Model flyers and builders of small robots need a strong, quick actuator to swing a control surface or a joint to a commanded angle and hold it there. The product is a digital metal-gear micro servo. It drops into an existing panel cut-out, takes horns that users already own and plugs into a common radio receiver.

It lives in dusty, dry places. Surfaces jam, so a blocked output must not burn it out at once. A knock may force the horn beyond its commanded travel, and the servo must still know its angle afterwards. Sloppy surfaces flutter, so free play matters.

This is a cheap product and cost matters a great deal. The maker produces small gears and mouldings. Its finest gear hob is module 0.3, and it has neither hob nor rolling die for the horn serration.

| Need | Target or limit |
|---|---|
| Volume | 200,000 a year |
| Stall torque at 6 V | 0.235 N m |
| Free speed at 6 V | 750°/s |
| Lasting load | 0.8 kg on a 10 mm arm |
| Travel | ±45° for 1,000 to 2,000 µs; ±90° for 500 to 2,500 µs |
| Free play at the horn | at most 2° |
| Fitting a horn | 40 N push along the shaft |
| Mass, with lead | 13 g |
| Panel cut-out | 23.2 x 12.6 mm |
| Panel screws | two M2, 28 mm apart |
| Depth behind the panel face | at most 21 mm |
| Height above the panel face | at most 16 mm |
| Horn | 20 vee teeth of 90°, 4.8 mm over tips, 4.2 mm at roots; M2.5 screw |
| Supply and command | 4.8 to 6 V; three-way receiver plug, 2.54 mm pitch, 3 A |
| Lead | reaches a receiver 200 mm away |
| Surroundings | 0 to 55 °C, coarse dust, no water |

## Design

**What the horn asks for**

Stall torque on a 10 mm arm puts 0.235 / 0.010 = 23.5 N sideways on the shaft. The lasting load is a third of stall, 0.078 N m. At 750°/s the output turns at 125 rpm, and a 10 mm motor runs near 25,000 rpm, so I need about 200:1. A motor with 1.9 mN m at stall then offers 0.38 N m. The gears may lose 38%, or about 11% in each of four meshes.

**Getting 200:1 through a 12.6 mm slot**

Three stages would need 5.85:1 each. A 7-tooth pinion then asks for a 41-tooth wheel, which at module 0.3 is 12.6 mm across: the whole cut-out, with no wall. Four stages keep every wheel under 9.9 mm. The counts are 7:31, 8:32, 9:31 and 7:23.

Four meshes in a row would take 5.7 + 3 x 6.0 = 23.7 mm between end axes, longer than the cut-out. So the gears zigzag upward between two axes 6.0 mm apart: the output axis and a fixed pin. The motor stands upright, 5.7 mm beyond the pin. The angle sensor sits beside it, under the output. The body comes to 22.8 x 12.2 mm.

The first three meshes use module 0.3. The last uses 0.4, because it carries 0.235 / 0.0046 = 51 N. Faces grow with the force: 0.6, 0.8, 1.6 and 3.0 mm.

**Light gears that wear**

The gears hold about half a cubic centimetre of metal. In steel they would weigh some 2.7 g more than in aluminium, a fifth of the whole budget. I choose 6061-T6, with a brass pinion on the motor. The price is wear: I estimate 790 to 980 MPa of contact pressure in the last mesh at stall, more than bare alloy bears without denting. So the third pinion and the output gear are hard-anodised 7075-T6; repeated stalls have to show whether the play stays under 2°. A 0.025 mm coat grows outward by half its thickness, or 0.05 mm over the four flanks of a mesh with 0.03 mm of backlash. The drawn sizes therefore hold over the coat: every coated face is cut 0.0125 mm short, which takes the hob 0.037 mm deeper. Plugs keep the coat out of the spindle's socket and the horn's thread.

In the three compound gears, wheel and pinion are separate, because a hob cannot run out between a small pinion and a wheel next to it. Each pinion is hobbed over its whole length. Its stub, turned down, becomes a spline that presses into a broached wheel.

Backlash is taken off the wheels alone: 0.08, 0.08, 0.07 and 0.03 mm from the motor on. The fast meshes can be loose, since the ratio divides their play. The last one is felt directly.

**A shaft in two metals**

Horn serration, bearing journal and last wheel are one alloy piece. Below it the shaft must pass through the idling second gear, which leaves 1.48 mm. Horn and tooth forces can together load the lower bearing with 28 N. At 5.7 mm that bends the shank with 160 N mm, or 160 / 0.318 = 500 MPa. The gear's 7075-T6 yields at about that. Hardened 420 stainless works at about a third of its yield, so a headed and ground spindle is pressed into the gear.

Only one bearing fits above the wheel, a 5 x 8 x 2. With both forces one way it carries 23.5 x 15.9 / 11.45 + 51 x 7.2 / 11.45 = 65 N, against a static rating of about 90 N. The lower one, 2 x 6 x 2.5, locates the shaft. The gear is pressed down until it seats on the shoulder of the spindle's flat. A push on the horn passes through that seat and the press fit to the spindle's collar, and so into this bearing.

The 1.2 mm gear pin is a hardened needle roller. Its upper end takes 34 of the 51 N, so as a simple beam it sees 34 x 3.15 / 0.17 = 630 MPa.

**One deck holds every axis**

Gear centres suffer if each axis sits in a different piece. A moulded acetal deck carries the lower bearing, the foot of the pin, the motor's boss and the sensor's pegs. The top cover, in ABS, holds the upper bearing and the pin's head.

**A plastic waist to save mass**

At stall the motor takes 1.1 A at 6 V, 6.6 W. Alone, its 3.4 g warms by about 4 K a second. Sharing the heat with a 3 g aluminium middle case would bring that to about 1.5 K, but would add 1.7 g and put the servo at 14.6 g. So the middle case is polycarbonate. It holds the heat in, so stall and lasting load have to be tested at 55 °C.

The case is moulded. Its pocket has 0.5° of draft, which opens the gap round the motor from about 0.1 mm at the deck to 0.2 mm at the board; adhesive fills it. The outside stays straight, as the mould's outer halves part across two corners. Between the motor and the two screws beside it the wall thins to 0.2 mm, and first mouldings have to show that it fills. The bottom cover is ABS.

**Knowing the angle, and stopping**

A sensor on the motor would lose the angle at switch-off. A hollow 5 kΩ potentiometer on the spindle keeps it. Its track covers 220°. A lug on the output gear meets a rib in the top cover at ±100°, inside the track and beyond the ±90° command.

Lug and rib overlap by 1.35 x 0.77 mm, so stall torque presses with 54 / 1.04 = 52 MPa. I estimate that the rib gives way at 0.35 N m, and at 0.25 N m when it is 55 °C.

**Board and lead**

The board, 20.2 x 9.6 x 0.8 mm, lies under motor and potentiometer, which are soldered straight into it. Film keeps the potentiometer's legs off the motor can. The bridge is rated 1.8 A. The controller must cut the drive to a third after 1 s of stall; that is firmware, outside this design.

The lead is a 250 mm three-wire ribbon. Its wires are 1.0 mm thick over the sleeve; 1.2 mm would add 0.35 g. A notch in the bottom cover grips it, and the wires pass 0.2 mm clear of the middle case. No wire crosses the moving joint.

**Building it upward, closing it from below**

1. Spindle with its bearing, and the pin, go into the deck.
2. First, second and third gears drop on, greased.
3. The output gear slides down until teeth and flat engage, then is pressed home with an anvil under the spindle's tail.
4. The top cover is pressed on. Potentiometer, middle case, motor and board follow from below.
5. The bottom cover closes on four 1.2 x 20 mm screws.

Those screws open the case for the board. The gear head is pressed together and is not meant for repair.

**Check against the brief**

- Stall torque: to be tested with the fuse in; it needs 62% efficiency, and more to make up for the fuse's resistance.
- Speed: to be tested; 25,000 rpm through 200:1 gives 750°/s, with nothing left for drag or the fuse. The motor's speed under that drag must be worked out; if it falls short, the motor needs a faster winding.
- Lasting load: to be tested for wear, and at 55 °C for the heat that the plastic case holds in. Backlash will grow with heavy use.
- Travel: the stops leave 10° at each end; the pulse scale is firmware, to be tested.
- Free play: to be tested. The teeth alone give about 0.7°; with bores and bearings I estimate 1.7°. Centres moulded 0.05 mm wide, which the tolerance allows, add 0.45° in the last mesh and can take it past 2°, so that tolerance must be tightened.
- Horn push: to be tested. Along the shaft, 40 N is 0.4 of the lower bearing's radial static rating of about 98 N, and the deck under it sees 5 MPa. The press fit and the small shoulder of the flat have to prove that they hold.
- Mass: to be weighed. Case and deck are about 3.5 g, motor 3.4 g, gears, shafts and bearings 2.5 g, sensor, board and screws 1.8 g, lead and plug 1.7 g: some 12.9 g, very close to the limit, and the fuse comes on top. If the scales show more than 13 g, the lead has length to spare.
- Cut-out: met, 22.9 x 12.2 mm with the end sticker. In a thin panel the lead's end goes in first, tilted.
- Panel screws: met, 2.2 mm holes 28 mm apart.
- Depth and height: met, 19.0 and 14.0 mm.
- Horn: met, to the given serration and M2.5.
- Supply and plug: met on current, 1.1 A against 3 A; running at 4.8 V is to be tested.
- Lead: met, 250 mm.
- Blocked output: missed. The firmware's cut has to be tested, and nothing stands behind it: should the firmware hang, 6.6 W can melt the case and start a fire. The board needs a resettable fuse that carries the lasting load at 55 °C and still cuts a stall at 0 °C and 4.8 V; tests at both ends have to find its size.
- Forced horn: to be tested; the rib has little in hand when hot, and a knock can press harder than the motor does. Lug and rib need more overlap, or the cover a plastic that stays stronger at 55 °C.
- Temperature and dust: to be tested. The lower seam overlaps, the upper one only round the potentiometer, and nothing is sealed.
- Volume and cost: not costed. The 20 horn grooves are cut one by one, 4 million a year, which is slow; before release their cost has to be set against that of buying a hob or rolling die.

**Still without a fuse**

The model that follows has no fuse, and that holds up its release. The fuse has to be sized with the motor glued into its plastic case, where it runs hottest.

design.py (build123d, millimetres) builds the pieces and their assembly, and ends with product, the parts list, where each made piece names the folder of its shop programs. Its other words: bodies: what moves as one, the first standing still; joins: how the copies of a body hold; joints: a tree, each at 0 in the pose drawn; stops: copies that meet at the end of a range; couples: gears, screws, belts and cables; cables: drawn only; order: each copy with the way it comes from, and how far; show: about six seconds of the product at work; yearly: how many are made in a year; spec: the ratings, loads, sizes and flows of such a product; drives: what moves each axis; tools: tool points with their payload; tolerances: datums, sizes and fits that matter, by piece. Part 1 of 2:

FILE: design.py
"""Digital metal-gear micro servo, 13 g: four spur stages on two shafts, two ball bearings, plastic middle case."""

import math

from build123d import *


# ---- Case. x runs from the cable end to the label end; the output axis is x = 0; heights are from the base.
CASE_L, CASE_W, CORNER_R = 22.8, 12.2, 0.4
CABLE_END = -6.0
LABEL_END = CABLE_END + CASE_L
CASE_MID = CABLE_END + CASE_L / 2
LOW_SEAM, TOP_SEAM = 3.5, 16.5
ROOF, EAVE, SLOPE_X = 23.8, 22.2, 10.0
TOWER_TOP, RING_TOP, SPLINE_TIP = 28.5, 28.9, 33.0
DRAFT = 0.5
LEAN = math.tan(math.radians(DRAFT))
EDGE_R, INSIDE_R = 0.15, 0.25
FIT, LIP_PLAY = 0.05, 0.1  # a side, in the middle case: the deck's spigot, the bottom cover's lip, where the pocket's draft adds up to 0.1
LEAD_IN, LEAD_IN_L = 0.2, 0.3  # across and along

# ---- Top cover
EAR_SPAN, EAR_Z, EAR_T = 32.0, 19.0, 2.1
EAR_PITCH, EAR_HOLE_D, EAR_SLOT = 28.0, 2.2, 1.2  # clearance for M2
EJECTOR_D, EJECTOR_Y, EJECTOR_DEPTH = 2.2, 3.9, 0.05
TOWER_D, LOBE_D, LOBE_BLEND = 11.9, 6.1, 0.3
RING_FOOT_D, RING_TOP_D, SHAFT_HOLE_D = 8.2, 7.2, 5.4
DIMPLE_X, DIMPLE_D, DIMPLE_DEPTH, PIP_D, PIP_H = 5.3, 2.2, 0.4, 0.9, 0.25
SLOPE = math.degrees(math.atan2(ROOF - EAVE, LABEL_END - SLOPE_X))
RECESS_L, RECESS_W, RECESS_DEPTH = 6.2, 11.3, 0.15
COVER_WALL = 1.0
NIP = 0.02  # the walls grip the deck's edge, and the steps in the four screw bosses clamp it on the middle case's lugs
WHEEL_ROOM_D, GEAR_ROOM_D, PINION_ROOM_D, TOWER_CEILING = 10.3, 10.1, 4.4, 25.9
STOP_Z = 24.35  # underside of the rib in the tower that ends the travel and carries the gear pin
THRUST_D, THRUST_H = 2.2, 0.1  # pads at both ends of the gear pin, which keep the teeth off the plastic
BOSS_FOOT_R, BOSS_R, BOSS_BLEND, PILOT_D, PILOT_TOPS = 1.1, 1.7, 0.3, 1.0, (22.8, 21.6)

# ---- Middle case
SEAM_CHAMFER = 0.15
CASE_WALL, LUG_R, LUG_BLEND = 1.0, 1.7, 1.6
CRADLE_X, CRADLE_GAP, CRADLE_R = 6.6, 6.0, 0.4  # the two ribs that hold the motor
RELIEF_DEPTH = 1.8  # room for lip and board

# ---- Bottom cover and case screws
FLOOR_T, LIP_T, LIP_H = 1.0, 0.9, 0.5
SCREW_INSET, NOTCH_R, NOTCH_H = 1.35, 1.3, 1.05
SCREW_HOLE_D = 1.3
SCREW_HEAD_D, SCREW_HEAD_H = 2.3, 1.0
SCREW_D, SCREW_L, SCREW_POINT, CROSS_DEPTH = 1.2, 20, 1.0, 0.6
SCREWS = [(CASE_MID + sx * (CASE_L / 2 - SCREW_INSET), sy * (CASE_W / 2 - SCREW_INSET)) for sx in (-1, 1) for sy in (-1, 1)]

# ---- Gear train, 200:1: module, pinion teeth, wheel teeth
STAGES = [(0.3, 7, 31), (0.3, 8, 32), (0.3, 9, 31), (0.4, 7, 23)]
SHIFT, PINION_ADDENDUM, WHEEL_ADDENDUM, PRESSURE_ANGLE, HOB_NOSE = 0.55, 0.85, [1.0, 1.0, 1.0, 1.05], 20, 0.25
BACKLASH = [0.08, 0.08, 0.07, 0.03]  # all of it is taken off the wheel; the fast meshes run free on the moulded centres, the last keeps the horn tight
PIN_X = STAGES[3][0] * (STAGES[3][1] + STAGES[3][2]) / 2
MOTOR_X = PIN_X + STAGES[0][0] * (STAGES[0][1] + STAGES[0][2]) / 2
RATIO = math.prod(wheel / pinion for _, pinion, wheel in STAGES)
WHEEL_FACE, WHEEL_GAP, FIRST_WHEEL_Z = [0.6, 0.8, 1.6, 3.0], 0.25, 17.4  # first, second, third and output wheel
WHEEL_Z = [FIRST_WHEEL_Z + sum(WHEEL_FACE[:gear]) + gear * WHEEL_GAP for gear in range(4)]  # their undersides
END_FLOAT = 0.15  # of the gears on the pin, and of the second gear on the spindle
STUB_D, STUB_GRIP, FLANK_GRIP = [2.5, 2.8, 3.0], 0.01, 0.03  # each pinion's teeth, turned down, are its spline in the wheel: the tips centre it, the flanks hold it
GEAR_BORES = [1.22, 1.5, 1.22]  # reamed for 0.02 of play, of which the pressed wheel takes 0.007 at most; they run greased
PIN_D, PIN_L, PIN_Z, PIN_END_ROOM = 1.2, 12, 15.3, 0.25  # hardened, pressed to height, a push fit in the cover
MOTOR_PINION_Z, MOTOR_PINION_H, MOTOR_PINION_BORE = 17.3, 1.4, 0.985  # reamed, tight on the motor's shaft
BREAK = 0.1  # edge break on small turned pieces

# ---- Output gear
SPLINE_D, SPLINE_ROOT_D, SPLINE_TEETH, SPLINE_VEE = 4.8, 4.2, 20, 90  # 20-tooth micro servo vee serration; its grooves are cut, so their roots are sharp
SPLINE_L, SPLINE_CHAMFER = 3.3, 0.25
HORN_THREAD, HORN_PITCH, HORN_TAP_DRILL, HORN_SINK_D = 2.5, 0.45, 2.05, 3.2  # M2.5 horn screw
HORN_THREAD_L, HORN_DRILL_L = 4.5, 6.6
SHOULDER_D, JOURNAL_D, SHOULDER_GAP = 5.7, 4.99, 0.1  # floats in the MR85; the shoulder takes a hard pull on the horn
TRAVEL = 90  # the controller's: +-45 deg on 1000 to 2000 us, +-90 deg on 500 to 2500 us
STOP, STOP_LUG_W, STOP_LUG_BLEND = 100, 1.6, 1.6  # the lug meets the cover's rib 10 deg inside the potentiometer's track

# ---- Output spindle: it stands in the MR62 on its collar, carries the second gear, and the output gear is pressed on its top
SPINDLE_D, NECK_D, NECK_BLEND, COLLAR_D, COLLAR_T = 1.48, 2.0, 0.1, 3.0, 0.5
RING_GRIP = 0.005  # in the MR62's inner ring
SOCKET_D, SOCKET_L, KEY_X, KEY_L, KEY_PLAY = 1.46, 1.8, 0.5, 2.2, 0.03  # the round grips; the flat above it clocks the gear, which seats on the flat's shoulder
KEY_D, KEY_BORE = 1.42, 1.4  # the flatted end slides through the socket, and grips in its own bore once teeth and flat have engaged
TAIL_D, TAIL_END, FLAT_X, FLAT_L = 1.97, 10.3, 0.65, 3.2  # slides into the potentiometer
POINT_L = 0.5  # both ends are pointed to below their flats

# ---- Ball bearings: bore, outside, width, inner ring's outside, outer ring's inside
MR85, MR62 = (5, 8, 2, 5.8, 7.2), (2, 6, 2.5, 3.1, 4.9)
UPPER_BEARING_Z, LOWER_BEARING_Z, SEAT_GRIP, RING_RELIEF = TOWER_CEILING, 14.2, 0.06, 0.1
COLLAR_Z = LOWER_BEARING_Z + MR62[2]

# ---- Gear deck
DECK_T, SPIGOT_H, DECK_FOOT, DECK_END = 0.8, 0.8, 13.3, -4.7
BEARING_BOSS_D, PIN_BOSS_D, WEB_W, PIN_GRIP, MOTOR_BOSS_PLAY = 7.8, 2.8, 2.4, 0.04, 0.02

# ---- Motor, flat can of size M10
MOTOR_D, MOTOR_FLATS, MOTOR_L, MOTOR_GAP = 10, 8, 11.5, 0.09  # the gap at the deck; the pocket's draft opens it by 0.1 toward the board
MOTOR_BOSS_D, MOTOR_BOSS_H, MOTOR_TAIL_D, MOTOR_TAIL_H = 4, 0.7, 3, 0.8
MOTOR_SHAFT_D, MOTOR_SHAFT_OUT, CAN_R, CAN_CORNER_R = 1, 2.9, 0.4, 1.5
ARMATURE_D, ARMATURE_L, ARMATURE_BACK, AIR_GAP = 5.9, 7.8, 1.1, 0.15
TAG_Y, TAG_W, TAG_T, TAG_L = 3.4, 0.8, 0.2, 1.4

# ---- Potentiometer
POT_W, POT_T, POT_BACK, POT_FRONT, POT_CORNER, POT_R = 9.4, 3.0, 4.4, 6.2, 2.4, 1.0
POT_BORE, POT_ROTOR_D, POT_DISC_D, POT_DISC_T, POT_FLOAT = 2.0, 3.8, 7, 0.8, 0.1  # the rotor floats in the body and follows the spindle
TONGUE_T, TONGUE_GRIP = 0.3, 0.03  # the rotor's flat is a springy tongue, so it turns without play
PEG_D, PEG_X, PEG_Y, PEG_L, PEG_GRIP = 1.0, 3.2, 3.6, 2.6, 0.08
LEG_X, LEG_PITCH, LEG_W, LEG_T, LEG_TAIL, LEG_NECK = 5.6, 2.0, 0.6, 0.25, 0.6, 2

# ---- Control board
BOARD_T, BOARD_GAP = 0.8, 0.3
BOARD_Z = TOP_SEAM - MOTOR_L - BOARD_T
TAIL_HOLE_D, TAG_HOLE_D, LEG_HOLE_D = 3.2, 1.0, 0.85
LEAD_HOLE_X, LEAD_HOLE_PITCH, LEAD_HOLE_D = -3.5, 1.3, 0.6

# ---- Films
FILM_T = 0.1
LABEL_L, LABEL_W, LABEL_R = 6.0, 10.9, 0.3
STICKER_D, STICKER_Z = 8.2, 6.1  # centred on the label end, across the lower seam
INSULATOR_W, INSULATOR_H = 5.8, 9

# ---- Lead and three-way receiver plug, 2.54 pitch
WIRE_D = 1.0
LEAD_NOTCH_H, LEAD_GRIP_W, LEAD_GRIP_L, NOTCH_FLARE = 1.2, 2.65, 1.1, 3  # the notch's sides grip the ribbon, which passes clear under the middle case
LEAD_ROOM_W, LEAD_NOTCH_L, LEAD_DIP = 4.0, 2.5, 40  # behind the grip the wires spread and rise to their holes
LEAD_Z = LOW_SEAM - LEAD_NOTCH_H + WIRE_D / 2
WAY_PITCH, HOUSING_L, HOUSING_W, HOUSING_T, HOUSING_KEY = 2.54, 14.5, 7.8, 2.6, 0.6
COLLAR_L, COLLAR_STEP, WAY_SIZE, WAY_NOSE, MOUTH = 3.8, 0.4, 1.7, 0.8, 1.0
WINDOW_X, WINDOW_L, LATCH_L, LATCH_W = 7.2, 1.6, 3.2, 1.1
CONTACT_L, CONTACT_BOX_L, BARREL_L, CONTACT_T = 12, 6.5, 2, 0.2
LEAD_RUN = [(-11, -1.2, 184), (-26, -1.2, 181), (-42, -2, 188), (-49, -12, 275), (-43, -45, 275), (-41, -78, 268), (-57, -94, 180), (-72, -76, 85), (-61, -38, 78)]  # x, y, heading of the 250 mm lead
PLUG_AT, PLUG_HEADING = (-58, -HOUSING_L / 2), 90

UP = (Align.CENTER, Align.CENTER, Align.MIN)
DOWN = (Align.CENTER, Align.CENTER, Align.MAX)


# ---------------------------------------------------------------- outlines that several pieces share
def tip_d(stage, wheel):
    """Tip diameter of a stage's wheel or pinion."""
    module, pinion_teeth, wheel_teeth = STAGES[stage]
    return module * (wheel_teeth + 2 * (WHEEL_ADDENDUM[stage] - SHIFT) if wheel else pinion_teeth + 2 * (PINION_ADDENDUM + SHIFT))


def root_d(module, teeth, shift):
    return module * (teeth - 2.5 + 2 * shift)


def gap_angle(radius, module, teeth, shift, backlash):
    """Half the angle of the gap that a hob with rounded tips leaves at this radius."""
    pitch_r, root_r, nose = module * teeth / 2, root_d(module, teeth, shift) / 2, HOB_NOSE * module
    sin, cos = math.sin(math.radians(PRESSURE_ANGLE)), math.cos(math.radians(PRESSURE_ANGLE))
    land = math.pi * module / 4 + backlash / 2 - (1.25 * module * sin + nose * (1 - sin)) / cos
    angles = []
    for step in range(61):
        rise = (radius - root_r) * (step / 60) ** 2
        half_width = land + (math.sqrt(rise * (2 * nose - rise)) if rise < nose * (1 - sin) else (rise * sin + nose * (1 - sin)) / cos)
        along = math.sqrt(max(radius**2 - (root_r + rise) ** 2, 0))
        angles.append(half_width / pitch_r + abs(math.atan2(along, root_r + rise) - along / pitch_r))
    return math.degrees(max(angles))


def polar(radius, angle):
    return radius * math.cos(math.radians(angle)), radius * math.sin(math.radians(angle))


def tooth_gaps(module, teeth, shift, outside_d, backlash):
    """What the hob takes from a blank: the gaps between involute teeth, the first tooth centred on +x."""
    root_r, out_r = root_d(module, teeth, shift) / 2, outside_d / 2 + module / 20
    radii = [root_r + (out_r - root_r) * (step / 8) ** 2 for step in range(9)]
    flank = [(r, gap_angle(r, module, teeth, shift, backlash)) for r in radii]
    with BuildSketch() as gap:
        with BuildLine():
            for side in (-1, 1):
                Spline([polar(r, side * half) for r, half in flank])
            for r, half in (flank[0], flank[-1]):
                CenterArc((0, 0), r, -half, 2 * half)
        make_face()
    with BuildSketch() as gaps:
        with PolarLocations(0, teeth, start_angle=180 / teeth):
            add(gap.sketch)
    return gaps.sketch


def pinion_gaps(stage):
    module, teeth, _ = STAGES[stage]
    return tooth_gaps(module, teeth, SHIFT, tip_d(stage, False), 0)


def wheel_gaps(stage):
    module, _, teeth = STAGES[stage]
    return tooth_gaps(module, teeth, -SHIFT, tip_d(stage, True), BACKLASH[stage])


def half_section(profile):
    """The face that is revolved into a turned piece, from its outer profile (radius, z)."""
    with BuildSketch(Plane.XZ) as section:
        Polygon((0, profile[0][1]), *profile, (0, profile[-1][1]), align=None)
    return section.sketch


def socket(gear):
    """The splined hole in the first, second or third wheel: smaller than the stub over tips and flanks, and clear of its root."""
    module, teeth, _ = STAGES[gear + 1]
    with BuildSketch() as outline:
        Circle((STUB_D[gear] - STUB_GRIP) / 2)
        add(tooth_gaps(module, teeth, SHIFT, STUB_D[gear], FLANK_GRIP), mode=Mode.SUBTRACT)
        Circle(root_d(module, teeth, SHIFT) / 2 + FIT / 2)
    return outline.sketch


def flatted(diameter, flat_x):
    """A round with one flat, toward +x."""
    with BuildSketch() as outline:
        Circle(diameter / 2)
        with Locations((flat_x, 0)):
            Rectangle(diameter, diameter, align=(Align.MIN, Align.CENTER), mode=Mode.SUBTRACT)
    return outline.sketch


def spline_groove():
    """One vee of the spline, on the +x side; z = 0 is its lower end, where it runs out as a cone."""
    depth = SPLINE_D - SPLINE_ROOT_D
    half_width = depth * math.tan(math.radians(SPLINE_VEE / 2))
    with BuildPart() as groove:
        with BuildSketch():
            Polygon((0, 0), (depth, -half_width), (depth, half_width), align=None)
        extrude(amount=SPLINE_L)
        with BuildSketch():
            Polygon((0, 0), (depth, 0), (depth, half_width), align=None)
        revolve(axis=Axis.X, revolution_arc=-180)
    return Pos(SPLINE_ROOT_D / 2, 0) * groove.part


def stop_lug():
    """Hub and stop lug above the output wheel; the lug points away from the gear pin."""
    with BuildSketch() as outline:
        Circle(SHOULDER_D / 2)
        Rectangle(TOWER_D / 2, STOP_LUG_W, align=(Align.MAX, Align.CENTER))
        fillet(outline.vertices().filter_by(lambda v: -SHOULDER_D / 2 < v.X < 0), STOP_LUG_BLEND)
    return outline.sketch


def room(inset=0.0):
    """The inside of the middle case between its four screw lugs, or that outline moved inward."""
    with BuildSketch() as outline:
        with Locations((CASE_MID, 0)):
            Rectangle(CASE_L - 2 * (CASE_WALL + inset), CASE_W - 2 * (CASE_WALL + inset))
        with Locations(*SCREWS):
            Circle(LUG_R + inset, mode=Mode.SUBTRACT)
        fillet(outline.vertices(), LUG_BLEND - inset)
    return outline.sketch


def chamber(boss_r, wall, height):
    """The inside of the top cover between its four screw bosses, drafted from the seam up."""
    with BuildPart() as inside:
        with BuildSketch() as outline:
            with Locations((CASE_MID, 0)):
                Rectangle(CASE_L - 2 * wall, CASE_W - 2 * wall)
            with Locations(*SCREWS):
                Circle(boss_r, mode=Mode.SUBTRACT)
            fillet(outline.vertices(), BOSS_BLEND)
        extrude(amount=height)
        draft(inside.faces().filter_by(Plane.XY, reverse=True), Plane.XY, DRAFT)
    return inside.part


def case_outline():
    with BuildSketch() as outline:
        with Locations((CASE_MID, 0)):
            RectangleRounded(CASE_L, CASE_W, CORNER_R)
    return outline.sketch


def pocket():
    """The way through the middle case, at the upper seam: a room for the potentiometer that opens into the motor's pocket."""
    with BuildSketch() as outline:
        add(room())
        with Locations((CRADLE_X, 0)):
            Rectangle(CASE_L, CASE_W, align=(Align.MIN, Align.CENTER), mode=Mode.SUBTRACT)
            Rectangle(MOTOR_X - CRADLE_X, CRADLE_GAP, align=(Align.MIN, Align.CENTER))
        with Locations((MOTOR_X, 0)):
            Circle(MOTOR_D / 2 + MOTOR_GAP)
        with Locations((LABEL_END - CASE_WALL, 0)):
            Rectangle(CASE_L, CASE_W, align=(Align.MIN, Align.CENTER), mode=Mode.SUBTRACT)
        fillet(outline.vertices().filter_by(lambda v: v.X > MOTOR_X or v.X > 0 and abs(v.Y) > CRADLE_GAP / 2 + CRADLE_R), LUG_BLEND)
        fillet(outline.vertices().filter_by(lambda v: 0 < v.X < MOTOR_X and math.isclose(abs(v.Y), CRADLE_GAP / 2)), CRADLE_R)
    return outline.sketch


def lead_notch(width, x):
    """A section of the ribbon's way through the cable end of the bottom cover."""
    with BuildSketch(Plane.YZ.offset(x)) as notch:
        with Locations((0, LOW_SEAM - LEAD_NOTCH_H)):
            Trapezoid(width + 4 * WIRE_D * math.tan(math.radians(NOTCH_FLARE)), 2 * WIRE_D, 90 + NOTCH_FLARE, align=(Align.CENTER, Align.MIN))
        fillet(notch.vertices(), WIRE_D / 4)
    return notch.sketch


def slope_plane(z0=0.0):
    """The middle of the sloping roof, for a piece whose origin is z0 above the base."""
    down = Vector(math.cos(math.radians(SLOPE)), 0, -math.sin(math.radians(SLOPE)))
    return Plane(((SLOPE_X + LABEL_END) / 2, 0, (ROOF + EAVE) / 2 - z0), x_dir=down, z_dir=(-down.Z, 0, down.X))


def level(part, z):
    """The edges of a part that lie flat at this height."""
    return part.edges().filter_by(lambda e: abs(e.bounding_box().min.Z - z) < 1e-4 and abs(e.bounding_box().max.Z - z) < 1e-4)


# ---------------------------------------------------------------- case
def make_top_cover():
    """Origin: on the output axis, at the upper seam."""
    def at(z):
        return Plane.XY.offset(z - TOP_SEAM)

    ear_low, roof, eave = EAR_Z - TOP_SEAM, ROOF - TOP_SEAM, EAVE - TOP_SEAM
    ear_high, ear_in = ear_low + EAR_T, EAR_T * LEAN
    tips = (CASE_MID - EAR_SPAN / 2, CASE_MID + EAR_SPAN / 2)
    with BuildPart() as cover:
        # Body with ears and sloping roof; the ends lean in from the ears' undersides, the sides from the seam
        with BuildSketch(Plane.XZ):
            Polygon((CABLE_END + ear_low * LEAN, 0), (LABEL_END - ear_low * LEAN, 0), (LABEL_END, ear_low), (tips[1], ear_low),
                    (tips[1] - ear_in, ear_high), (LABEL_END, ear_high), (LABEL_END - (eave - ear_high) * LEAN, eave), (SLOPE_X, roof),
                    (CABLE_END + (roof - ear_high) * LEAN, roof), (CABLE_END, ear_high), (tips[0] + ear_in, ear_high), (tips[0], ear_low),
                    (CABLE_END, ear_low), align=None)
        extrude(amount=CASE_W, both=True)
        with BuildSketch(Plane.YZ):
            Trapezoid(CASE_W, roof + 1, 90 - DRAFT, align=(Align.CENTER, Align.MIN))
        extrude(amount=EAR_SPAN, both=True, mode=Mode.INTERSECT)
        fillet(cover.edges().filter_by(lambda e: abs(e.tangent_at(0).Z) > 0.99), CORNER_R)
        fillet(cover.edges().filter_by(lambda e: e.bounding_box().min.Z > eave - 0.01 and not (abs(e.center().X - SLOPE_X) < 0.01)), EDGE_R)
        # Tower and lobe
        with BuildSketch(at(ROOF - COVER_WALL / 2)) as tower:
            Circle(TOWER_D / 2)
            with Locations((PIN_X, 0)):
                Circle(LOBE_D / 2)
            fillet(tower.vertices().filter_by(lambda v: abs(v.Y) > 1), LOBE_BLEND)
        extrude(amount=TOWER_TOP - ROOF + COVER_WALL / 2, taper=DRAFT)
        fillet(level(cover, TOWER_TOP - TOP_SEAM), EDGE_R)
        with Locations(at(TOWER_TOP)):
            Cone(RING_FOOT_D / 2, RING_TOP_D / 2, RING_TOP - TOWER_TOP, align=UP)
        with Locations(at(TOWER_TOP - DIMPLE_DEPTH) * Pos(DIMPLE_X, 0)):
            Cone(DIMPLE_D / 2 - BREAK, DIMPLE_D / 2, DIMPLE_DEPTH, align=UP, mode=Mode.SUBTRACT)
            Cone(PIP_D / 2, PIP_D / 2 - BREAK, PIP_H, align=UP)
        # Recess for the label
        with BuildSketch(slope_plane(TOP_SEAM).offset(-RECESS_DEPTH)):
            RectangleRounded(RECESS_L, RECESS_W, LABEL_R)
        extrude(amount=1, dir=(0, 0, 1), mode=Mode.SUBTRACT)
        # Ears: holes, slots and the marks of the ejector pins
        with BuildSketch(at(EAR_Z)):
            with Locations((CASE_MID, 0)):
                with PolarLocations(EAR_PITCH / 2, 2):
                    Circle(EAR_HOLE_D / 2)
                    Rectangle(EAR_SPAN - EAR_PITCH, EAR_SLOT, align=(Align.MIN, Align.CENTER))
        extrude(amount=EAR_T, mode=Mode.SUBTRACT)
        with Locations(at(EAR_Z) * Pos(CASE_MID, 0)):
            with GridLocations(EAR_PITCH, 2 * EJECTOR_Y, 2, 2):
                Cylinder(EJECTOR_D / 2, EJECTOR_DEPTH, align=UP, mode=Mode.SUBTRACT)
        # Gear chamber, and the steps in the bosses for the deck
        with BuildPart(mode=Mode.SUBTRACT) as hollow:
            add(chamber(BOSS_R, COVER_WALL, roof - COVER_WALL))
            split(bisect_by=slope_plane(TOP_SEAM).offset(-COVER_WALL - RECESS_DEPTH), keep=Keep.BOTTOM)
            fillet(hollow.edges().filter_by(lambda e: e.bounding_box().min.Z > 1), INSIDE_R)
            add(chamber(BOSS_FOOT_R, COVER_WALL, DECK_T - NIP))
        # The walls are scalloped round the second wheel, and the tower is hollow
        with BuildSketch():
            Circle(WHEEL_ROOM_D / 2)
        extrude(amount=roof - COVER_WALL, taper=DRAFT, mode=Mode.SUBTRACT)
        with BuildSketch(at(ROOF - COVER_WALL)) as plan:
            Circle(GEAR_ROOM_D / 2)
            with Locations((PIN_X, 0)):
                Circle(PINION_ROOM_D / 2)
            fillet(plan.vertices().filter_by(lambda v: abs(v.Y) > 1), LOBE_BLEND)
        extrude(amount=STOP_Z - ROOF + COVER_WALL, taper=DRAFT, mode=Mode.SUBTRACT)
        # Above the teeth only the stop lug's swing and the bearing's way are hollow; the ends of the rib that is left are the stops
        with BuildSketch(at(STOP_Z)):
            for side in (-1, 1):
                with Locations(Rot(Z=side * STOP) * Pos(0, -side * (STOP_LUG_W / 2 + (TOWER_CEILING - STOP_Z) * LEAN))):
                    Rectangle(TOWER_D, TOWER_D, align=(Align.MAX, Align.MIN if side > 0 else Align.MAX))
            Rectangle(TOWER_D, TOWER_D, align=(Align.MAX, Align.CENTER))
            Circle(GEAR_ROOM_D / 2 - (STOP_Z - ROOF + COVER_WALL) * LEAN, mode=Mode.INTERSECT)
            Circle(MR85[1] / 2 + FIT)
        extrude(amount=TOWER_CEILING - STOP_Z, taper=DRAFT, mode=Mode.SUBTRACT)
        # Seat for the MR85 bearing, clear of its inner ring, and the shaft's hole
        with BuildSketch(Plane.XZ):
            seat_r, seat_z = (MR85[1] - SEAT_GRIP) / 2, UPPER_BEARING_Z - TOP_SEAM
            shoulder = seat_z + MR85[2]
            Polygon((0, seat_z), (seat_r + FIT, seat_z), (seat_r, seat_z + 2 * LEAD_IN), (seat_r, shoulder), (MR85[4] / 2 - LEAD_IN, shoulder),
                    (MR85[4] / 2 - LEAD_IN, shoulder + RING_RELIEF), (SHAFT_HOLE_D / 2, shoulder + RING_RELIEF),
                    (SHAFT_HOLE_D / 2, RING_TOP - TOP_SEAM), (0, RING_TOP - TOP_SEAM), align=None)
        revolve(axis=Axis.Z, mode=Mode.SUBTRACT)
        # Pad and hole for the gear pin, pilot holes for the case screws
        with Locations(at(STOP_Z - THRUST_H) * Pos(PIN_X, 0)):
            Cylinder(THRUST_D / 2, THRUST_H, align=UP)
            Cylinder(PIN_D / 2, PIN_Z + PIN_L + PIN_END_ROOM - STOP_Z + THRUST_H, align=UP, mode=Mode.SUBTRACT)
            Cone(PIN_D / 2 + BREAK, PIN_D / 2, LEAD_IN, align=UP, mode=Mode.SUBTRACT)
        for pair, top in zip((SCREWS[:2], SCREWS[2:]), PILOT_TOPS):
            with Locations(*pair):
                Cone(PILOT_D / 2, PILOT_D / 2 - 1.2 * LEAN * (top - TOP_SEAM), top - TOP_SEAM, align=UP, mode=Mode.SUBTRACT)
        with Locations(*SCREWS):
            Cone(SCREW_HOLE_D / 2, PILOT_D / 2 - FIT, LEAD_IN_L, align=UP, mode=Mode.SUBTRACT)
    return cover.part


def make_middle_case():
    """Origin: on the output axis, at the lower seam."""
    with BuildPart() as case:
        extrude(case_outline(), amount=TOP_SEAM - LOW_SEAM)
        chamfer(level(case, 0) + level(case, TOP_SEAM - LOW_SEAM), SEAM_CHAMFER)
        # Pocket and relief; the relief's mouth is chamfered for the lip and the lead
        extrude(room(), amount=RELIEF_DEPTH, mode=Mode.SUBTRACT)
        chamfer(case.faces().sort_by(Axis.Z)[0].inner_wires()[0].edges(), LEAD_IN)
        # The pocket widens from the upper seam down, the way its core leaves the mould
        with BuildPart(mode=Mode.SUBTRACT) as way:
            extrude(pocket(), amount=TOP_SEAM - LOW_SEAM)
            draft(way.faces().filter_by(Plane.XY, reverse=True), Plane.XY.offset(TOP_SEAM - LOW_SEAM), DRAFT)
        with Locations(*SCREWS):
            Hole(SCREW_HOLE_D / 2)
    return case.part


def make_bottom_cover():
    """Origin: on the output axis, at the base."""
    with BuildPart() as cover:
        extrude(Pos(0, 0, LOW_SEAM) * case_outline(), amount=-LOW_SEAM, taper=DRAFT)
        fillet(level(cover, 0), 2 * EDGE_R)
        # Lip that enters the middle case, and the room under the board
        extrude(Pos(0, 0, LOW_SEAM) * room(LIP_PLAY), amount=LIP_H)
        chamfer(level(cover, LOW_SEAM + LIP_H), LEAD_IN)
        extrude(Pos(0, 0, LOW_SEAM + LIP_H) * room(LIP_PLAY + LIP_T), amount=FLOOR_T - LOW_SEAM - LIP_H, taper=DRAFT, mode=Mode.SUBTRACT)
        fillet(level(cover, FLOOR_T), 2 * INSIDE_R)
        # Corner notches for the screw heads
        with BuildSketch():
            for x, y in SCREWS:
                with Locations((x + math.copysign(NOTCH_R, x), y + math.copysign(NOTCH_R, y))):
                    RectangleRounded(4 * NOTCH_R, 4 * NOTCH_R, NOTCH_R)
        extrude(amount=NOTCH_H, mode=Mode.SUBTRACT)
        with Locations(*SCREWS):
            Hole(SCREW_HOLE_D / 2)
        # Notch that grips the lead under the seam
        extrude(lead_notch(LEAD_GRIP_W, CABLE_END), amount=LEAD_NOTCH_L, mode=Mode.SUBTRACT)
        extrude(lead_notch(LEAD_ROOM_W, CABLE_END + LEAD_GRIP_L), amount=LEAD_NOTCH_L - LEAD_GRIP_L, mode=Mode.SUBTRACT)
    return cover.part


def make_gear_deck():
    """Origin: on the output axis, at the upper seam."""
    foot = DECK_FOOT - TOP_SEAM
    with BuildPart() as deck:
        add(chamber(BOSS_FOOT_R - NIP, COVER_WALL - NIP, DECK_T))
        chamfer(level(deck, DECK_T), BREAK)
        # Spigot that enters the middle case and ends before the motor's ribs
        with BuildSketch():
            add(room(FIT))
            with Locations((CRADLE_X - LUG_BLEND, 0)):
                Rectangle(CASE_L, CASE_W, align=(Align.MIN, Align.CENTER), mode=Mode.SUBTRACT)
        extrude(amount=-SPIGOT_H)
        chamfer(level(deck, -SPIGOT_H), LEAD_IN)
        # Bosses for bearing and gear pin, and the webs that the potentiometer seats on
        with BuildSketch():
            Circle(BEARING_BOSS_D / 2)
            for side in (-1, 1):
                SlotCenterPoint((PEG_X / 2, side * PEG_Y / 2), (PEG_X, side * PEG_Y), WEB_W)
            SlotCenterPoint((PIN_X / 2, 0), (PIN_X, 0), PIN_BOSS_D)
        extrude(amount=foot, taper=DRAFT)
        # The gated end stands clear of the cover
        split(bisect_by=Plane.YZ.offset(DECK_END))
        with Locations((PIN_X, 0, DECK_T)):
            Cylinder(THRUST_D / 2, WHEEL_Z[0] - TOP_SEAM - DECK_T, align=UP)
        # Seat for the MR62 bearing, whose outer ring stands on its floor; the way down to it is clear
        with BuildSketch(Plane.XZ):
            seat_r, seat_z, mouth = (MR62[1] - SEAT_GRIP) / 2, LOWER_BEARING_Z - TOP_SEAM, COLLAR_Z - TOP_SEAM
            Polygon((0, foot), (MR62[4] / 2 - LEAD_IN, foot), (MR62[4] / 2 - LEAD_IN, seat_z), (seat_r, seat_z),
                    (seat_r, mouth), (seat_r + LEAD_IN, DECK_T), (0, DECK_T), align=None)
        revolve(axis=Axis.Z, mode=Mode.SUBTRACT)
        with Locations((PIN_X, 0, WHEEL_Z[0] - TOP_SEAM)):
            Cylinder((PIN_D - PIN_GRIP) / 2, WHEEL_Z[0] - PIN_Z + PIN_END_ROOM, align=DOWN, mode=Mode.SUBTRACT)
            Cone((PIN_D - PIN_GRIP) / 2, PIN_D / 2 + BREAK, LEAD_IN_L, align=DOWN, mode=Mode.SUBTRACT)
        with Locations((MOTOR_X, 0)):
            Hole((MOTOR_BOSS_D + MOTOR_BOSS_PLAY) / 2)
            Cone(MOTOR_BOSS_D / 2 + LEAD_IN, MOTOR_BOSS_D / 2, LEAD_IN, align=UP, mode=Mode.SUBTRACT)
        with Locations((PEG_X, 0)), GridLocations(0, 2 * PEG_Y, 1, 2):
            Hole((PEG_D - PEG_GRIP) / 2)
    return deck.part


# ---------------------------------------------------------------- gear train
def wheel_blank(gear):
    """The underside is chamfered, as it slides into mesh."""
    radius = tip_d(gear, True) / 2
    return [(radius - LEAD_IN, 0), (radius, BREAK), (radius, WHEEL_FACE[gear])]


def wheel(gear):
    """First, second or third wheel, standing on z = 0, splined for its pinion."""
    with BuildPart() as part:
        revolve(half_section(wheel_blank(gear)), axis=Axis.Z)
        extrude(wheel_gaps(gear), amount=WHEEL_FACE[gear], both=True, mode=Mode.SUBTRACT)
        extrude(socket(gear), amount=WHEEL_FACE[gear], mode=Mode.SUBTRACT)
    return part.part


def pinion_blank(gear):
    """Stub and pinion of a compound gear, z = 0 at its wheel's underside."""
    stub_r, tip_r, face = STUB_D[gear] / 2, tip_d(gear + 1, False) / 2, WHEEL_FACE[gear]
    top = (WHEEL_Z[2], WHEEL_Z[3] - END_FLOAT, STOP_Z - THRUST_H - END_FLOAT)[gear] - WHEEL_Z[gear]
    return [(stub_r - BREAK, 0), (stub_r, LEAD_IN_L), (stub_r, face), (tip_r, face), (tip_r, top)]


def pinion(gear):
    blank, bore_r = pinion_blank(gear), GEAR_BORES[gear] / 2
    with BuildPart() as part:
        revolve(half_section(blank), axis=Axis.Z)
        extrude(pinion_gaps(gear + 1), amount=blank[-1][1], both=True, mode=Mode.SUBTRACT)
        Hole(bore_r)
        Cone(bore_r + BREAK, bore_r, BREAK, align=UP, mode=Mode.SUBTRACT)
    return part.part


def make_first_wheel():
    return wheel(0)


def make_second_wheel():
    return wheel(1)


def make_third_wheel():
    return wheel(2)


def make_first_pinion():
    return pinion(0)


def make_second_pinion():
    return pinion(1)


def make_third_pinion():
    return pinion(2)


def motor_pinion_blank():
    radius = tip_d(0, False) / 2
    return [(radius, 0), (radius, MOTOR_PINION_H - LEAD_IN), (radius - LEAD_IN, MOTOR_PINION_H)]


def make_motor_pinion():
    with BuildPart() as part:
        revolve(half_section(motor_pinion_blank()), axis=Axis.Z)
        extrude(pinion_gaps(0), amount=MOTOR_PINION_H, both=True, mode=Mode.SUBTRACT)
        Hole(MOTOR_PINION_BORE / 2)
    return part.part


def output_blank():
    """Wheel with the stop lug's layer, shoulder, journal and spline; z = 0 is the wheel's underside."""
    shoulder, tip = UPPER_BEARING_Z - SHOULDER_GAP - WHEEL_Z[3], SPLINE_TIP - WHEEL_Z[3]
    wheel_r, spline_r, lug_top, neck = tip_d(3, True) / 2, SPLINE_D / 2, shoulder - BREAK, tip - SPLINE_L
    return [(wheel_r - LEAD_IN, 0), (wheel_r, LEAD_IN), (wheel_r, lug_top), (SHOULDER_D / 2, lug_top), (SHOULDER_D / 2, shoulder), (JOURNAL_D / 2, shoulder),
            (JOURNAL_D / 2, neck - LEAD_IN_L), (spline_r, neck), (spline_r, tip - SPLINE_CHAMFER), (spline_r - SPLINE_CHAMFER, tip)]


def make_output_gear():
    tip = SPLINE_TIP - WHEEL_Z[3]
    with BuildPart() as gear:
        revolve(half_section(output_blank()), axis=Axis.Z)
        # The teeth run up through the stop lug, and the rest of its layer is milled away
        extrude(wheel_gaps(3), amount=tip, both=True, mode=Mode.SUBTRACT)
        with BuildSketch(Plane.XY.offset(WHEEL_FACE[3])):
            Circle(GEAR_ROOM_D / 2)
            add(stop_lug(), mode=Mode.SUBTRACT)
        extrude(amount=tip, mode=Mode.SUBTRACT)
        with Locations((0, 0, tip - SPLINE_L)), PolarLocations(0, SPLINE_TEETH, start_angle=180 / SPLINE_TEETH):
            add(spline_groove(), mode=Mode.SUBTRACT)
        # Socket for the spindle: reamed round, then broached with a flat
        extrude(flatted(KEY_BORE, KEY_X + KEY_PLAY), amount=tip, mode=Mode.SUBTRACT)
        Cylinder(SOCKET_D / 2, SOCKET_L, align=UP, mode=Mode.SUBTRACT)
        Cone(SOCKET_D / 2 + BREAK, SOCKET_D / 2, BREAK, align=UP, mode=Mode.SUBTRACT)
        # M2.5 for the horn's screw
        with Locations((0, 0, tip)):
            CounterSinkHole(HORN_THREAD / 2, HORN_SINK_D / 2, HORN_THREAD_L, 90)
            Hole(HORN_TAP_DRILL / 2, HORN_DRILL_L)
    return gear.part


def spindle_profile():
    """Tail, bearing seat, collar, the neck that the second gear stands on, the shank and its slimmer end; z = 0 is the collar's underside."""
    end, neck, top = TAIL_END - COLLAR_Z, WHEEL_Z[1] - COLLAR_Z, WHEEL_Z[3] + SOCKET_L + KEY_L - COLLAR_Z
    seat_r, step = (MR62[0] + RING_GRIP) / 2, top - KEY_L - BREAK
    return [(FLAT_X - FIT, end), (TAIL_D / 2, end + POINT_L), (TAIL_D / 2, -MR62[2] - LEAD_IN_L), (seat_r, -MR62[2]), (seat_r, 0),
            (COLLAR_D / 2, 0), (COLLAR_D / 2, COLLAR_T), (NECK_D / 2, COLLAR_T), (NECK_D / 2, neck),
            (SPINDLE_D / 2, neck), (SPINDLE_D / 2, step - LEAD_IN), (KEY_D / 2, step), (KEY_D / 2, top - POINT_L), (KEY_X - FIT, top)]


def spindle_flats():
    """For the potentiometer and for the output gear: distance from the axis, from, to."""
    (_, end), *_, (_, top) = spindle_profile()
    return [(FLAT_X, end, end + FLAT_L), (KEY_X, top - KEY_L, top)]


def make_output_spindle():
    """A push on the horn goes down its shank and collar into the lower bearing, past the second gear."""
    with BuildPart() as spindle:
        revolve(half_section(spindle_profile()), axis=Axis.Z)
        fillet(level(spindle, WHEEL_Z[1] - COLLAR_Z).sort_by(SortBy.RADIUS)[0], NECK_BLEND)
        for x, low, high in spindle_flats():
            with Locations((x, 0, low)):
                Box(COLLAR_D, COLLAR_D, high - low, align=(Align.MIN, Align.CENTER, Align.MIN), mode=Mode.SUBTRACT)
    return spindle.part


# ---------------------------------------------------------------- board and films
def board_holes():
    """Motor tags, potentiometer legs and the lead's wires: x, y, diameter."""
    return [*((MOTOR_X, side * TAG_Y, TAG_HOLE_D) for side in (-1, 1)), *((LEG_X, k * LEG_PITCH, LEG_HOLE_D) for k in (-1, 0, 1)),
            *((LEAD_HOLE_X, k * LEAD_HOLE_PITCH, LEAD_HOLE_D) for k in (-1, 0, 1))]


def make_control_board():
    """Lies under motor and potentiometer."""
    with BuildPart() as board:
        extrude(room(BOARD_GAP), amount=BOARD_T)
        for x, y, diameter in [(MOTOR_X, 0, TAIL_HOLE_D), *board_holes()]:
            with Locations((x, y)):
                Hole(diameter / 2)
    return board.part


def film(length, width):
    with BuildPart() as part:
        with BuildSketch():
            RectangleRounded(length, width, LABEL_R)
        extrude(amount=FILM_T)
    return part.part


def make_label():
    return film(LABEL_L, LABEL_W)


def make_insulating_film():
    """Between the motor's can and the potentiometer's legs."""
    return film(INSULATOR_W, INSULATOR_H)


def make_inspection_sticker():
    with BuildPart() as sticker:
        Cylinder(STICKER_D / 2, FILM_T, align=UP)
    return sticker.part


# ---------------------------------------------------------------- bought parts
def make_motor():
    """Can and brush cap; z = 0 is the front face."""
    with BuildPart() as motor:
        with BuildSketch() as can:
            Circle(MOTOR_D / 2)
            Rectangle(MOTOR_FLATS, MOTOR_D + 1, mode=Mode.INTERSECT)
            fillet(can.vertices(), CAN_CORNER_R)
        extrude(amount=-MOTOR_L)
        fillet(level(motor, 0), CAN_R)
        Cylinder(MOTOR_BOSS_D / 2, MOTOR_BOSS_H, align=UP)
        with Locations((0, 0, -MOTOR_L)):
            Cylinder(MOTOR_TAIL_D / 2, MOTOR_TAIL_H, align=DOWN)
            with GridLocations(0, 2 * TAG_Y, 1, 2):
                Box(TAG_W, TAG_T, TAG_L, align=DOWN)
        with Locations((0, 0, -MOTOR_L)):
            Cylinder(MOTOR_SHAFT_D / 2 + FIT / 2, MOTOR_L + MOTOR_BOSS_H, align=UP, mode=Mode.SUBTRACT)
        with Locations((0, 0, AIR_GAP - ARMATURE_BACK)):
            Cylinder(ARMATURE_D / 2 + AIR_GAP, ARMATURE_L + 2 * AIR_GAP, align=DOWN, mode=Mode.SUBTRACT)
    return motor.part


def make_motor_rotor():
    with BuildPart() as rotor:
        with Locations((0, 0, -MOTOR_L)):
            Cylinder(MOTOR_SHAFT_D / 2, MOTOR_L + MOTOR_SHAFT_OUT, align=UP)
        chamfer(level(rotor, MOTOR_SHAFT_OUT), BREAK)
        with Locations((0, 0, -ARMATURE_BACK)):
            Cylinder(ARMATURE_D / 2, ARMATURE_L, align=DOWN)
    return rotor.part


def make_potentiometer():
    """Body with pegs and legs; z = 0 is the face that seats on the deck."""
    with BuildPart() as pot:
        with BuildSketch() as body:
            with Locations((-POT_BACK, 0)):
                Rectangle(POT_BACK + POT_FRONT, POT_W, align=(Align.MIN, Align.CENTER))
            chamfer(body.vertices().group_by(Axis.X)[0], POT_CORNER)
            fillet(body.vertices(), POT_R)
        extrude(amount=-POT_T)
        with Locations((PEG_X, 0)), GridLocations(0, 2 * PEG_Y, 1, 2):
            Cylinder(PEG_D / 2, PEG_L, align=UP)
        chamfer(level(pot, PEG_L), LEAD_IN)
        with Locations((LEG_X, 0, -POT_T)):
            with GridLocations(0, LEG_PITCH, 1, 3):
                Box(LEG_T, LEG_W, DECK_FOOT - POT_T - BOARD_Z + LEG_TAIL, align=DOWN)
                Box(LEG_T, 2 * LEG_W, DECK_FOOT - POT_T - BOARD_Z - BOARD_T - LEG_NECK, align=DOWN)
        Hole(POT_ROTOR_D / 2 + POT_FLOAT)
        with Locations((0, 0, -POT_T / 2)):
            Cylinder(POT_DISC_D / 2 + POT_FLOAT, POT_DISC_T + 2 * FIT, mode=Mode.SUBTRACT)
    return pot.part


def make_potentiometer_rotor():
    with BuildPart() as rotor:
        Cylinder(POT_ROTOR_D / 2, POT_T, align=DOWN)
        with Locations((0, 0, -POT_T / 2)):
            Cylinder(POT_DISC_D / 2, POT_DISC_T)
        extrude(flatted(POT_BORE, FLAT_X - TONGUE_GRIP), amount=-POT_T, mode=Mode.SUBTRACT)
        Cone(FLAT_X - TONGUE_GRIP, POT_BORE / 2 + BREAK, POINT_L, align=DOWN, mode=Mode.SUBTRACT)
        with BuildSketch(), Locations((FLAT_X + 1.5 * TONGUE_T, 0)):
            SlotOverall(POT_BORE, TONGUE_T, rotation=90)
        extrude(amount=-POT_T, mode=Mode.SUBTRACT)
    return rotor.part


def bearing_inner(size):
    bore, _, width, ring_d, _ = size
    with BuildPart() as ring:
        Cylinder(ring_d / 2, width, align=UP)
        Hole(bore / 2)
        chamfer(ring.edges().filter_by(GeomType.CIRCLE).group_by(SortBy.RADIUS)[0], BREAK)
    return ring.part


def bearing_outer(size):
    """Outer ring, balls and cage as one."""
    _, outside, width, ring_d, inside = size
    with BuildPart() as ring:
        Cylinder(outside / 2, width, align=UP)
        chamfer(ring.edges().filter_by(GeomType.CIRCLE), BREAK)
        Hole(ring_d / 2 + FIT / 2)
        with Locations((0, 0, 0), (0, 0, width)):
            Cylinder(inside / 2, 2 * RING_RELIEF, mode=Mode.SUBTRACT)
    return ring.part


def dowel(diameter, length):
    with BuildPart() as pin:
        Cylinder(diameter / 2, length, align=UP)
        chamfer(pin.edges().filter_by(GeomType.CIRCLE), diameter / 10)
    return pin.part


def make_case_screw():
    with BuildPart() as screw:
        Cylinder(SCREW_HEAD_D / 2, SCREW_HEAD_H, align=UP)
        fillet(level(screw, SCREW_HEAD_H), SCREW_HEAD_H / 2)
        Cylinder(SCREW_D / 2, SCREW_L - SCREW_POINT, align=DOWN)
        with Locations((0, 0, -SCREW_L)):
            Cone(SCREW_D / 10, SCREW_D / 2, SCREW_POINT, align=UP)
        with BuildSketch(Plane.XY.offset(SCREW_HEAD_H)):
            Rectangle(SCREW_D, SCREW_D / 4)
            Rectangle(SCREW_D / 4, SCREW_D)
        extrude(amount=-CROSS_DEPTH, mode=Mode.SUBTRACT)
    return screw.part


def make_plug_housing():
    """The wires enter at x = 0, the pins at the far end; z = 0 is the middle of the ways."""
    along = (Align.MIN, Align.CENTER, Align.CENTER)
    with BuildPart() as housing:
        Box(HOUSING_L, HOUSING_W, HOUSING_T, align=along)
        chamfer(level(housing, -HOUSING_T / 2).filter_by(Axis.X), HOUSING_KEY)
        Box(COLLAR_L, HOUSING_W + 2 * COLLAR_STEP, HOUSING_T + 2 * COLLAR_STEP, align=along)
        with GridLocations(0, WAY_PITCH, 1, 3):
            Box(HOUSING_L - WAY_NOSE, WAY_SIZE, WAY_SIZE, align=along, mode=Mode.SUBTRACT)
            Box(HOUSING_L, MOUTH, MOUTH, align=along, mode=Mode.SUBTRACT)
        # A window over each contact, and the latch that stands in it
        with BuildSketch(Plane.XY.offset(HOUSING_T / 2)):
            with Locations((WINDOW_X, 0)):
                with GridLocations(0, WAY_PITCH, 1, 3):
                    Rectangle(WINDOW_L, WAY_SIZE, align=(Align.MIN, Align.CENTER))
                    Rectangle(LATCH_L, WAY_SIZE, align=(Align.MAX, Align.CENTER))
                    Rectangle(LATCH_L, LATCH_W, align=(Align.MAX, Align.CENTER), mode=Mode.SUBTRACT)
        extrude(amount=-HOUSING_T / 2, mode=Mode.SUBTRACT)
    return housing.part


def make_plug_contact():
    """Socket box at the front, crimp barrel at the back; x = 0 is its nose."""
    back = (Align.MAX, Align.CENTER, Align.CENTER)
    with BuildPart() as contact:
        Box(CONTACT_L, WAY_SIZE, WAY_SIZE, align=back)
        Box(CONTACT_L, WAY_SIZE - 2 * CONTACT_T, WAY_SIZE - 2 * CONTACT_T, align=back, mode=Mode.SUBTRACT)
        with Locations((-CONTACT_BOX_L, 0, 0)):
            Box(CONTACT_L - CONTACT_BOX_L - BARREL_L, WAY_SIZE, WAY_SIZE, align=(Align.MAX, Align.CENTER, Align.MIN), mode=Mode.SUBTRACT)
    return contact.part


# ---------------------------------------------------------------- assembly
def mesh_turns():
    """Angles of the third, second and first gear and the motor at which all teeth mesh, the output at 0."""
    turns, wheel_turn, toward = [], 0.0, 0.0
    for stage, next_toward in ((3, 180), (2, 0), (1, 0), (0, 0)):
        _, pinion_count, wheel_count = STAGES[stage]
        wheel_turn = (toward + 180 + 180 / pinion_count - (wheel_turn - toward) * wheel_count / pinion_count) % (360 / pinion_count)
        turns.append(wheel_turn)
        toward = next_toward
    return turns

THIRD_TURN, SECOND_TURN, FIRST_TURN, MOTOR_TURN = mesh_turns()
FIRST_GEAR = Location((PIN_X, 0, WHEEL_Z[0]), FIRST_TURN)
SECOND_GEAR = Location((0, 0, WHEEL_Z[1]), SECOND_TURN)
THIRD_GEAR = Location((PIN_X, 0, WHEEL_Z[2]), THIRD_TURN)
PLUG = Location((*PLUG_AT, HOUSING_T / 2 + COLLAR_STEP), PLUG_HEADING)

if __name__ == "__main__":
    screw, contact = make_case_screw(), make_plug_contact()
    assembly = Compound(children=[
        Location((0, 0, LOW_SEAM)) * make_middle_case(),  # Middle case-1
        Location((0, 0, TOP_SEAM)) * make_top_cover(),  # Top cover-1
        Location((0, 0, 0)) * make_bottom_cover(),  # Bottom cover-1
        Location((0, 0, TOP_SEAM)) * make_gear_deck(),  # Gear deck-1
        *[Location((x, y, NOTCH_H), (180, 0, 0)) * screw for x, y in SCREWS],  # Case screw
        Location((MOTOR_X, 0, TOP_SEAM)) * make_motor(),  # Motor-1
        Location((MOTOR_X, 0, TOP_SEAM)) * make_motor_rotor(),  # Motor rotor-1
        Location((MOTOR_X, 0, MOTOR_PINION_Z), MOTOR_TURN) * make_motor_pinion(),  # Motor pinion-1
        Location((PIN_X, 0, PIN_Z)) * dowel(PIN_D, PIN_L),  # Gear pin-1
        FIRST_GEAR * make_first_wheel(),  # First wheel-1
        FIRST_GEAR * make_first_pinion(),  # First pinion-1
        SECOND_GEAR * make_second_wheel(),  # Second wheel-1
        SECOND_GEAR * make_second_pinion(),  # Second pinion-1
        THIRD_GEAR * make_third_wheel(),  # Third wheel-1
        THIRD_GEAR * make_third_pinion(),  # Third pinion-1
        Location((0, 0, WHEEL_Z[3])) * make_output_gear(),  # Output gear-1
        Location((0, 0, COLLAR_Z)) * make_output_spindle(),  # Output spindle-1
        Location((0, 0, UPPER_BEARING_Z)) * bearing_outer(MR85),  # Upper bearing outer ring-1
        Location((0, 0, UPPER_BEARING_Z)) * bearing_inner(MR85),  # Upper bearing inner ring-1
        Location((0, 0, LOWER_BEARING_Z)) * bearing_outer(MR62),  # Lower bearing outer ring-1
        Location((0, 0, LOWER_BEARING_Z)) * bearing_inner(MR62),  # Lower bearing inner ring-1
        Location((0, 0, DECK_FOOT)) * make_potentiometer(),  # Potentiometer-1
        Location((0, 0, DECK_FOOT)) * make_potentiometer_rotor(),  # Potentiometer rotor-1
        Location((0, 0, BOARD_Z)) * make_control_board(),  # Control board-1
        Location(Plane.YZ.offset(MOTOR_X - MOTOR_FLATS / 2 - FILM_T)) * Pos(0, TOP_SEAM - MOTOR_L + INSULATOR_H / 2 + FIT) * make_insulating_film(),  # Insulating film-1
        Location(slope_plane().offset(-RECESS_DEPTH)) * make_label(),  # Label-1
        Location(Plane.YZ.offset(LABEL_END)) * Pos(0, STICKER_Z) * make_inspection_sticker(),  # Inspection sticker-1
        PLUG * make_plug_housing(),  # Plug housing-1
        *[PLUG * Pos(HOUSING_L - WAY_NOSE, way * WAY_PITCH) * contact for way in (-1, 0, 1)],  # Plug contact
    ])


def lead(way, colour):
    """One wire of the ribbon: from its hole in the board, through the notch and over the floor to its contact in the plug."""
    pad = ["case", [LEAD_HOLE_X, way * LEAD_HOLE_PITCH, BOARD_Z - WIRE_D / 2], [-1, 0, -math.tan(math.radians(LEAD_DIP))]]
    points = [([CABLE_END + CASE_WALL / 2, way * LEAD_GRIP_W / 3, LEAD_Z], 180)]
    for k, (x, y, heading) in enumerate(LEAD_RUN):
        dx, dy = polar(way * WIRE_D, heading - 90)
        points.append(([x + dx, y + dy, WIRE_D / 2 if k else LEAD_Z / 2], heading))
    points += [(list((PLUG * Pos(x, -way * WAY_PITCH)).position), PLUG_HEADING) for x in (-WIRE_D, HOUSING_L - WAY_NOSE - CONTACT_BOX_L)]
    return {"d": WIRE_D, "finish": colour, "through": [pad, *(["case", at, [*polar(1, heading), 0]] for at, heading in points)]}


SMOKE, BARE, HARD = "#33322f plastic", "aluminium", "#55534c anodised aluminium"
STALL_TORQUE, SPEED = 0.235, 750  # N m and deg/s at the output, at 6 V
MOTOR = f"brushed DC motor M10, flat can 10 x 8 x 11.5, 6 V, {round(SPEED / 6 * RATIO, -3):.0f} rpm, 1.9 mN m and 1.1 A at stall"
POT = "servo potentiometer 5k linear, carbon track, hollow rotor without end stops, 220 deg electrical"
UPPER, LOWER = "miniature ball bearing MR85, 5 x 8 x 2", "miniature ball bearing MR62, 2 x 6 x 2.5"
RECEIVER_PLUG = "three-way receiver plug, JR type, 2.54 pitch, 3 A"


def hinge(name, x, z, **more):
    return {"name": name, "type": "hinge", "on": "case", "moves": name, "at": [x, 0, z], "axis": [0, 0, 1], **more}


def couple(follows, drive, stage, between):
    return {"follows": follows, "drive": drive, "ratio": -STAGES[stage][2] / STAGES[stage][1], "between": between}


def put(*copies, way=(0, 0, 1), travel=15):
    return {"put": list(copies), "from": list(way), "travel": travel}


BELOW = (0, 0, -1)
product = {
    "name": "Digital metal-gear micro servo, 13 g",
    "yearly": 200000,
    "pieces": {
        "Top cover": {"folder": "top_cover", "material": "ABS", "finish": SMOKE},
        "Middle case": {"folder": "middle_case", "material": "polycarbonate", "finish": "#2b2d2c plastic"},
        "Bottom cover": {"folder": "bottom_cover", "material": "ABS", "finish": SMOKE},
        "Gear deck": {"folder": "gear_deck", "material": "acetal (POM)", "finish": "black plastic"},
        "Motor pinion": {"folder": "motor_pinion", "material": "brass C360", "finish": "brass"},
        "First wheel": {"folder": "first_wheel", "material": "aluminium 6061-T6", "finish": BARE},
        "First pinion": {"folder": "first_pinion", "material": "aluminium 6061-T6", "finish": BARE},
        "Second wheel": {"folder": "second_wheel", "material": "aluminium 6061-T6", "finish": BARE},
        "Second pinion": {"folder": "second_pinion", "material": "aluminium 6061-T6", "finish": BARE},
        "Third wheel": {"folder": "third_wheel", "material": "aluminium 6061-T6", "finish": BARE},
        # Third pinion and output gear are drawn over their 0.025 hard coat, so coated faces are cut 0.0125 short; the output gear's socket and thread are plugged and stay bare
        "Third pinion": {"folder": "third_pinion", "material": "aluminium 7075-T6", "finish": HARD},
        "Output gear": {"folder": "output_gear", "material": "aluminium 7075-T6", "finish": HARD},
        "Output spindle": {"folder": "output_spindle", "material": "stainless steel 420", "finish": "stainless steel"},
        "Control board": {"folder": "control_board", "material": "FR4", "finish": "green"},
        "Insulating film": {"folder": "insulating_film", "material": "PET", "finish": "#d9a520 plastic"},
        "Label": {"folder": "label", "material": "PET", "finish": "#d63cc8 plastic"},
        "Inspection sticker": {"folder": "inspection_sticker", "material": "PET", "finish": "white plastic"},
        "Case screw": {"bought": "TAPPING 1.2x20", "finish": "nickel"},
        "Gear pin": {"bought": "needle roller 1.2 x 12, hardened to 60 HRC and ground", "material": "bearing steel", "finish": "steel", "grams": 0.11},
        "Motor": {"bought": MOTOR, "material": "steel", "finish": "zinc steel", "grams": 2.5},
        "Motor rotor": {"bought": MOTOR, "material": "steel", "finish": "steel", "grams": 0.9},
        "Potentiometer": {"bought": POT, "material": "PBT", "finish": "#3fae5a plastic", "grams": 0.45},
        "Potentiometer rotor": {"bought": POT, "material": "acetal", "finish": "black plastic", "grams": 0.05},
        "Upper bearing outer ring": {"bought": UPPER, "material": "bearing steel", "finish": "steel", "grams": 0.17},
        "Upper bearing inner ring": {"bought": UPPER, "material": "bearing steel", "finish": "steel", "grams": 0.09},
        "Lower bearing outer ring": {"bought": LOWER, "material": "bearing steel", "finish": "steel", "grams": 0.23},
        "Lower bearing inner ring": {"bought": LOWER, "material": "bearing steel", "finish": "steel", "grams": 0.08},
        "Plug housing": {"bought": RECEIVER_PLUG, "material": "PA6", "finish": "black plastic", "grams": 0.2},
        "Plug contact": {"bought": RECEIVER_PLUG, "material": "brass", "finish": "gold", "grams": 0.07},
    },
    "bodies": {
        "case": ["Middle case-1"],
        # The lower bearing locates the shaft; the upper inner ring is a slip fit and turns with it by friction
        "output": ["Output gear-1", "Output spindle-1", "Upper bearing inner ring-1", "Lower bearing inner ring-1", "Potentiometer rotor-1"],
        "third gear": ["Third wheel-1", "Third pinion-1"],
        "second gear": ["Second wheel-1", "Second pinion-1"],
        "first gear": ["First wheel-1", "First pinion-1"],
        "rotor": ["Motor rotor-1", "Motor pinion-1"],
    },
    "joins": [
        ["Motor pinion-1", "Motor rotor-1", "press"],
        ["First wheel-1", "First pinion-1", "press"],
        ["Second wheel-1", "Second pinion-1", "press"],
        ["Third wheel-1", "Third pinion-1", "press"],
        ["Output spindle-1", "Output gear-1", "press"],
        ["Output spindle-1", "Lower bearing inner ring-1", "press"],
        ["Gear deck-1", "Top cover-1", "press"],
        ["Upper bearing outer ring-1", "Top cover-1", "press"],
        ["Lower bearing outer ring-1", "Gear deck-1", "press"],
        ["Gear pin-1", "Gear deck-1", "press"],
        ["Potentiometer-1", "Gear deck-1", "press"],
        ["Motor-1", "Middle case-1", "glue"],
        ["Insulating film-1", "Motor-1", "glue"],
        ["Control board-1", "Motor-1", "solder"],
        ["Control board-1", "Potentiometer-1", "solder"],
        ["Label-1", "Top cover-1", "glue"],
        ["Inspection sticker-1", "Middle case-1", "glue"],  # its lower edge sticks to the bottom cover too
    ],
    "joints": [
        hinge("output", 0, UPPER_BEARING_Z, range=[-STOP, STOP]),
        hinge("third gear", PIN_X, WHEEL_Z[2]),
        hinge("second gear", 0, WHEEL_Z[1]),  # it runs on the output spindle; its turn is counted against the case
        hinge("first gear", PIN_X, WHEEL_Z[0]),
        hinge("rotor", MOTOR_X, TOP_SEAM),
    ],
    "stops": [{"joint": "output", "at": side * STOP, "between": ["Output gear-1", "Top cover-1"]} for side in (-1, 1)],
    "couples": [
        couple("third gear", "output", 3, ["Third pinion-1", "Output gear-1"]),
        couple("second gear", "third gear", 2, ["Second pinion-1", "Third wheel-1"]),
        couple("first gear", "second gear", 1, ["First pinion-1", "Second wheel-1"]),
        couple("rotor", "first gear", 0, ["Motor pinion-1", "First wheel-1"]),
    ],
    "drives": [{"joint": "output", "by": ["Motor-1", "Motor rotor-1"], "rated": round(STALL_TORQUE / 3, 3), "peak": STALL_TORQUE, "speed": SPEED, "brake": False}],
    "tools": [{"on": "Output gear-1", "at": [0, 0, SPLINE_TIP], "payload_kg": 0.8}],  # the lasting load at 10 mm on a horn, which is not drawn
    # Supply: one rail, 4.8 to 6 V from the receiver on the red and brown wires; 0.2 A running, 1.1 A at stall.
    # 3.3 V, under 5 mA, from regulator U3 feeds controller U1, the logic of bridge U2 and the potentiometer.
    # Motor: bridge U2 (1.8 A), its two tags soldered into the board. Potentiometer: three legs soldered into the board, wiper on U1's converter;
    # R2 pulls an open wiper to 0 V, which lies beyond the stops, so U1 knows the fault and leaves the motor off.
    # Command: 50 Hz pulses on the orange wire, through R1 to U1. There is no brake, fan or stop button.
    # U2 trips only on a short circuit. U1 guards the motor: if the wiper stands still for 1 s under full drive, it drops to a third (0.37 A, 0.7 W).
    # U1 takes its firmware, which is no part of this design, through three pads under the bottom cover.
    "cables": [lead(-1, "#f59a12 plastic"), lead(0, "#d8231f plastic"), lead(1, "#5a2a20 plastic")],
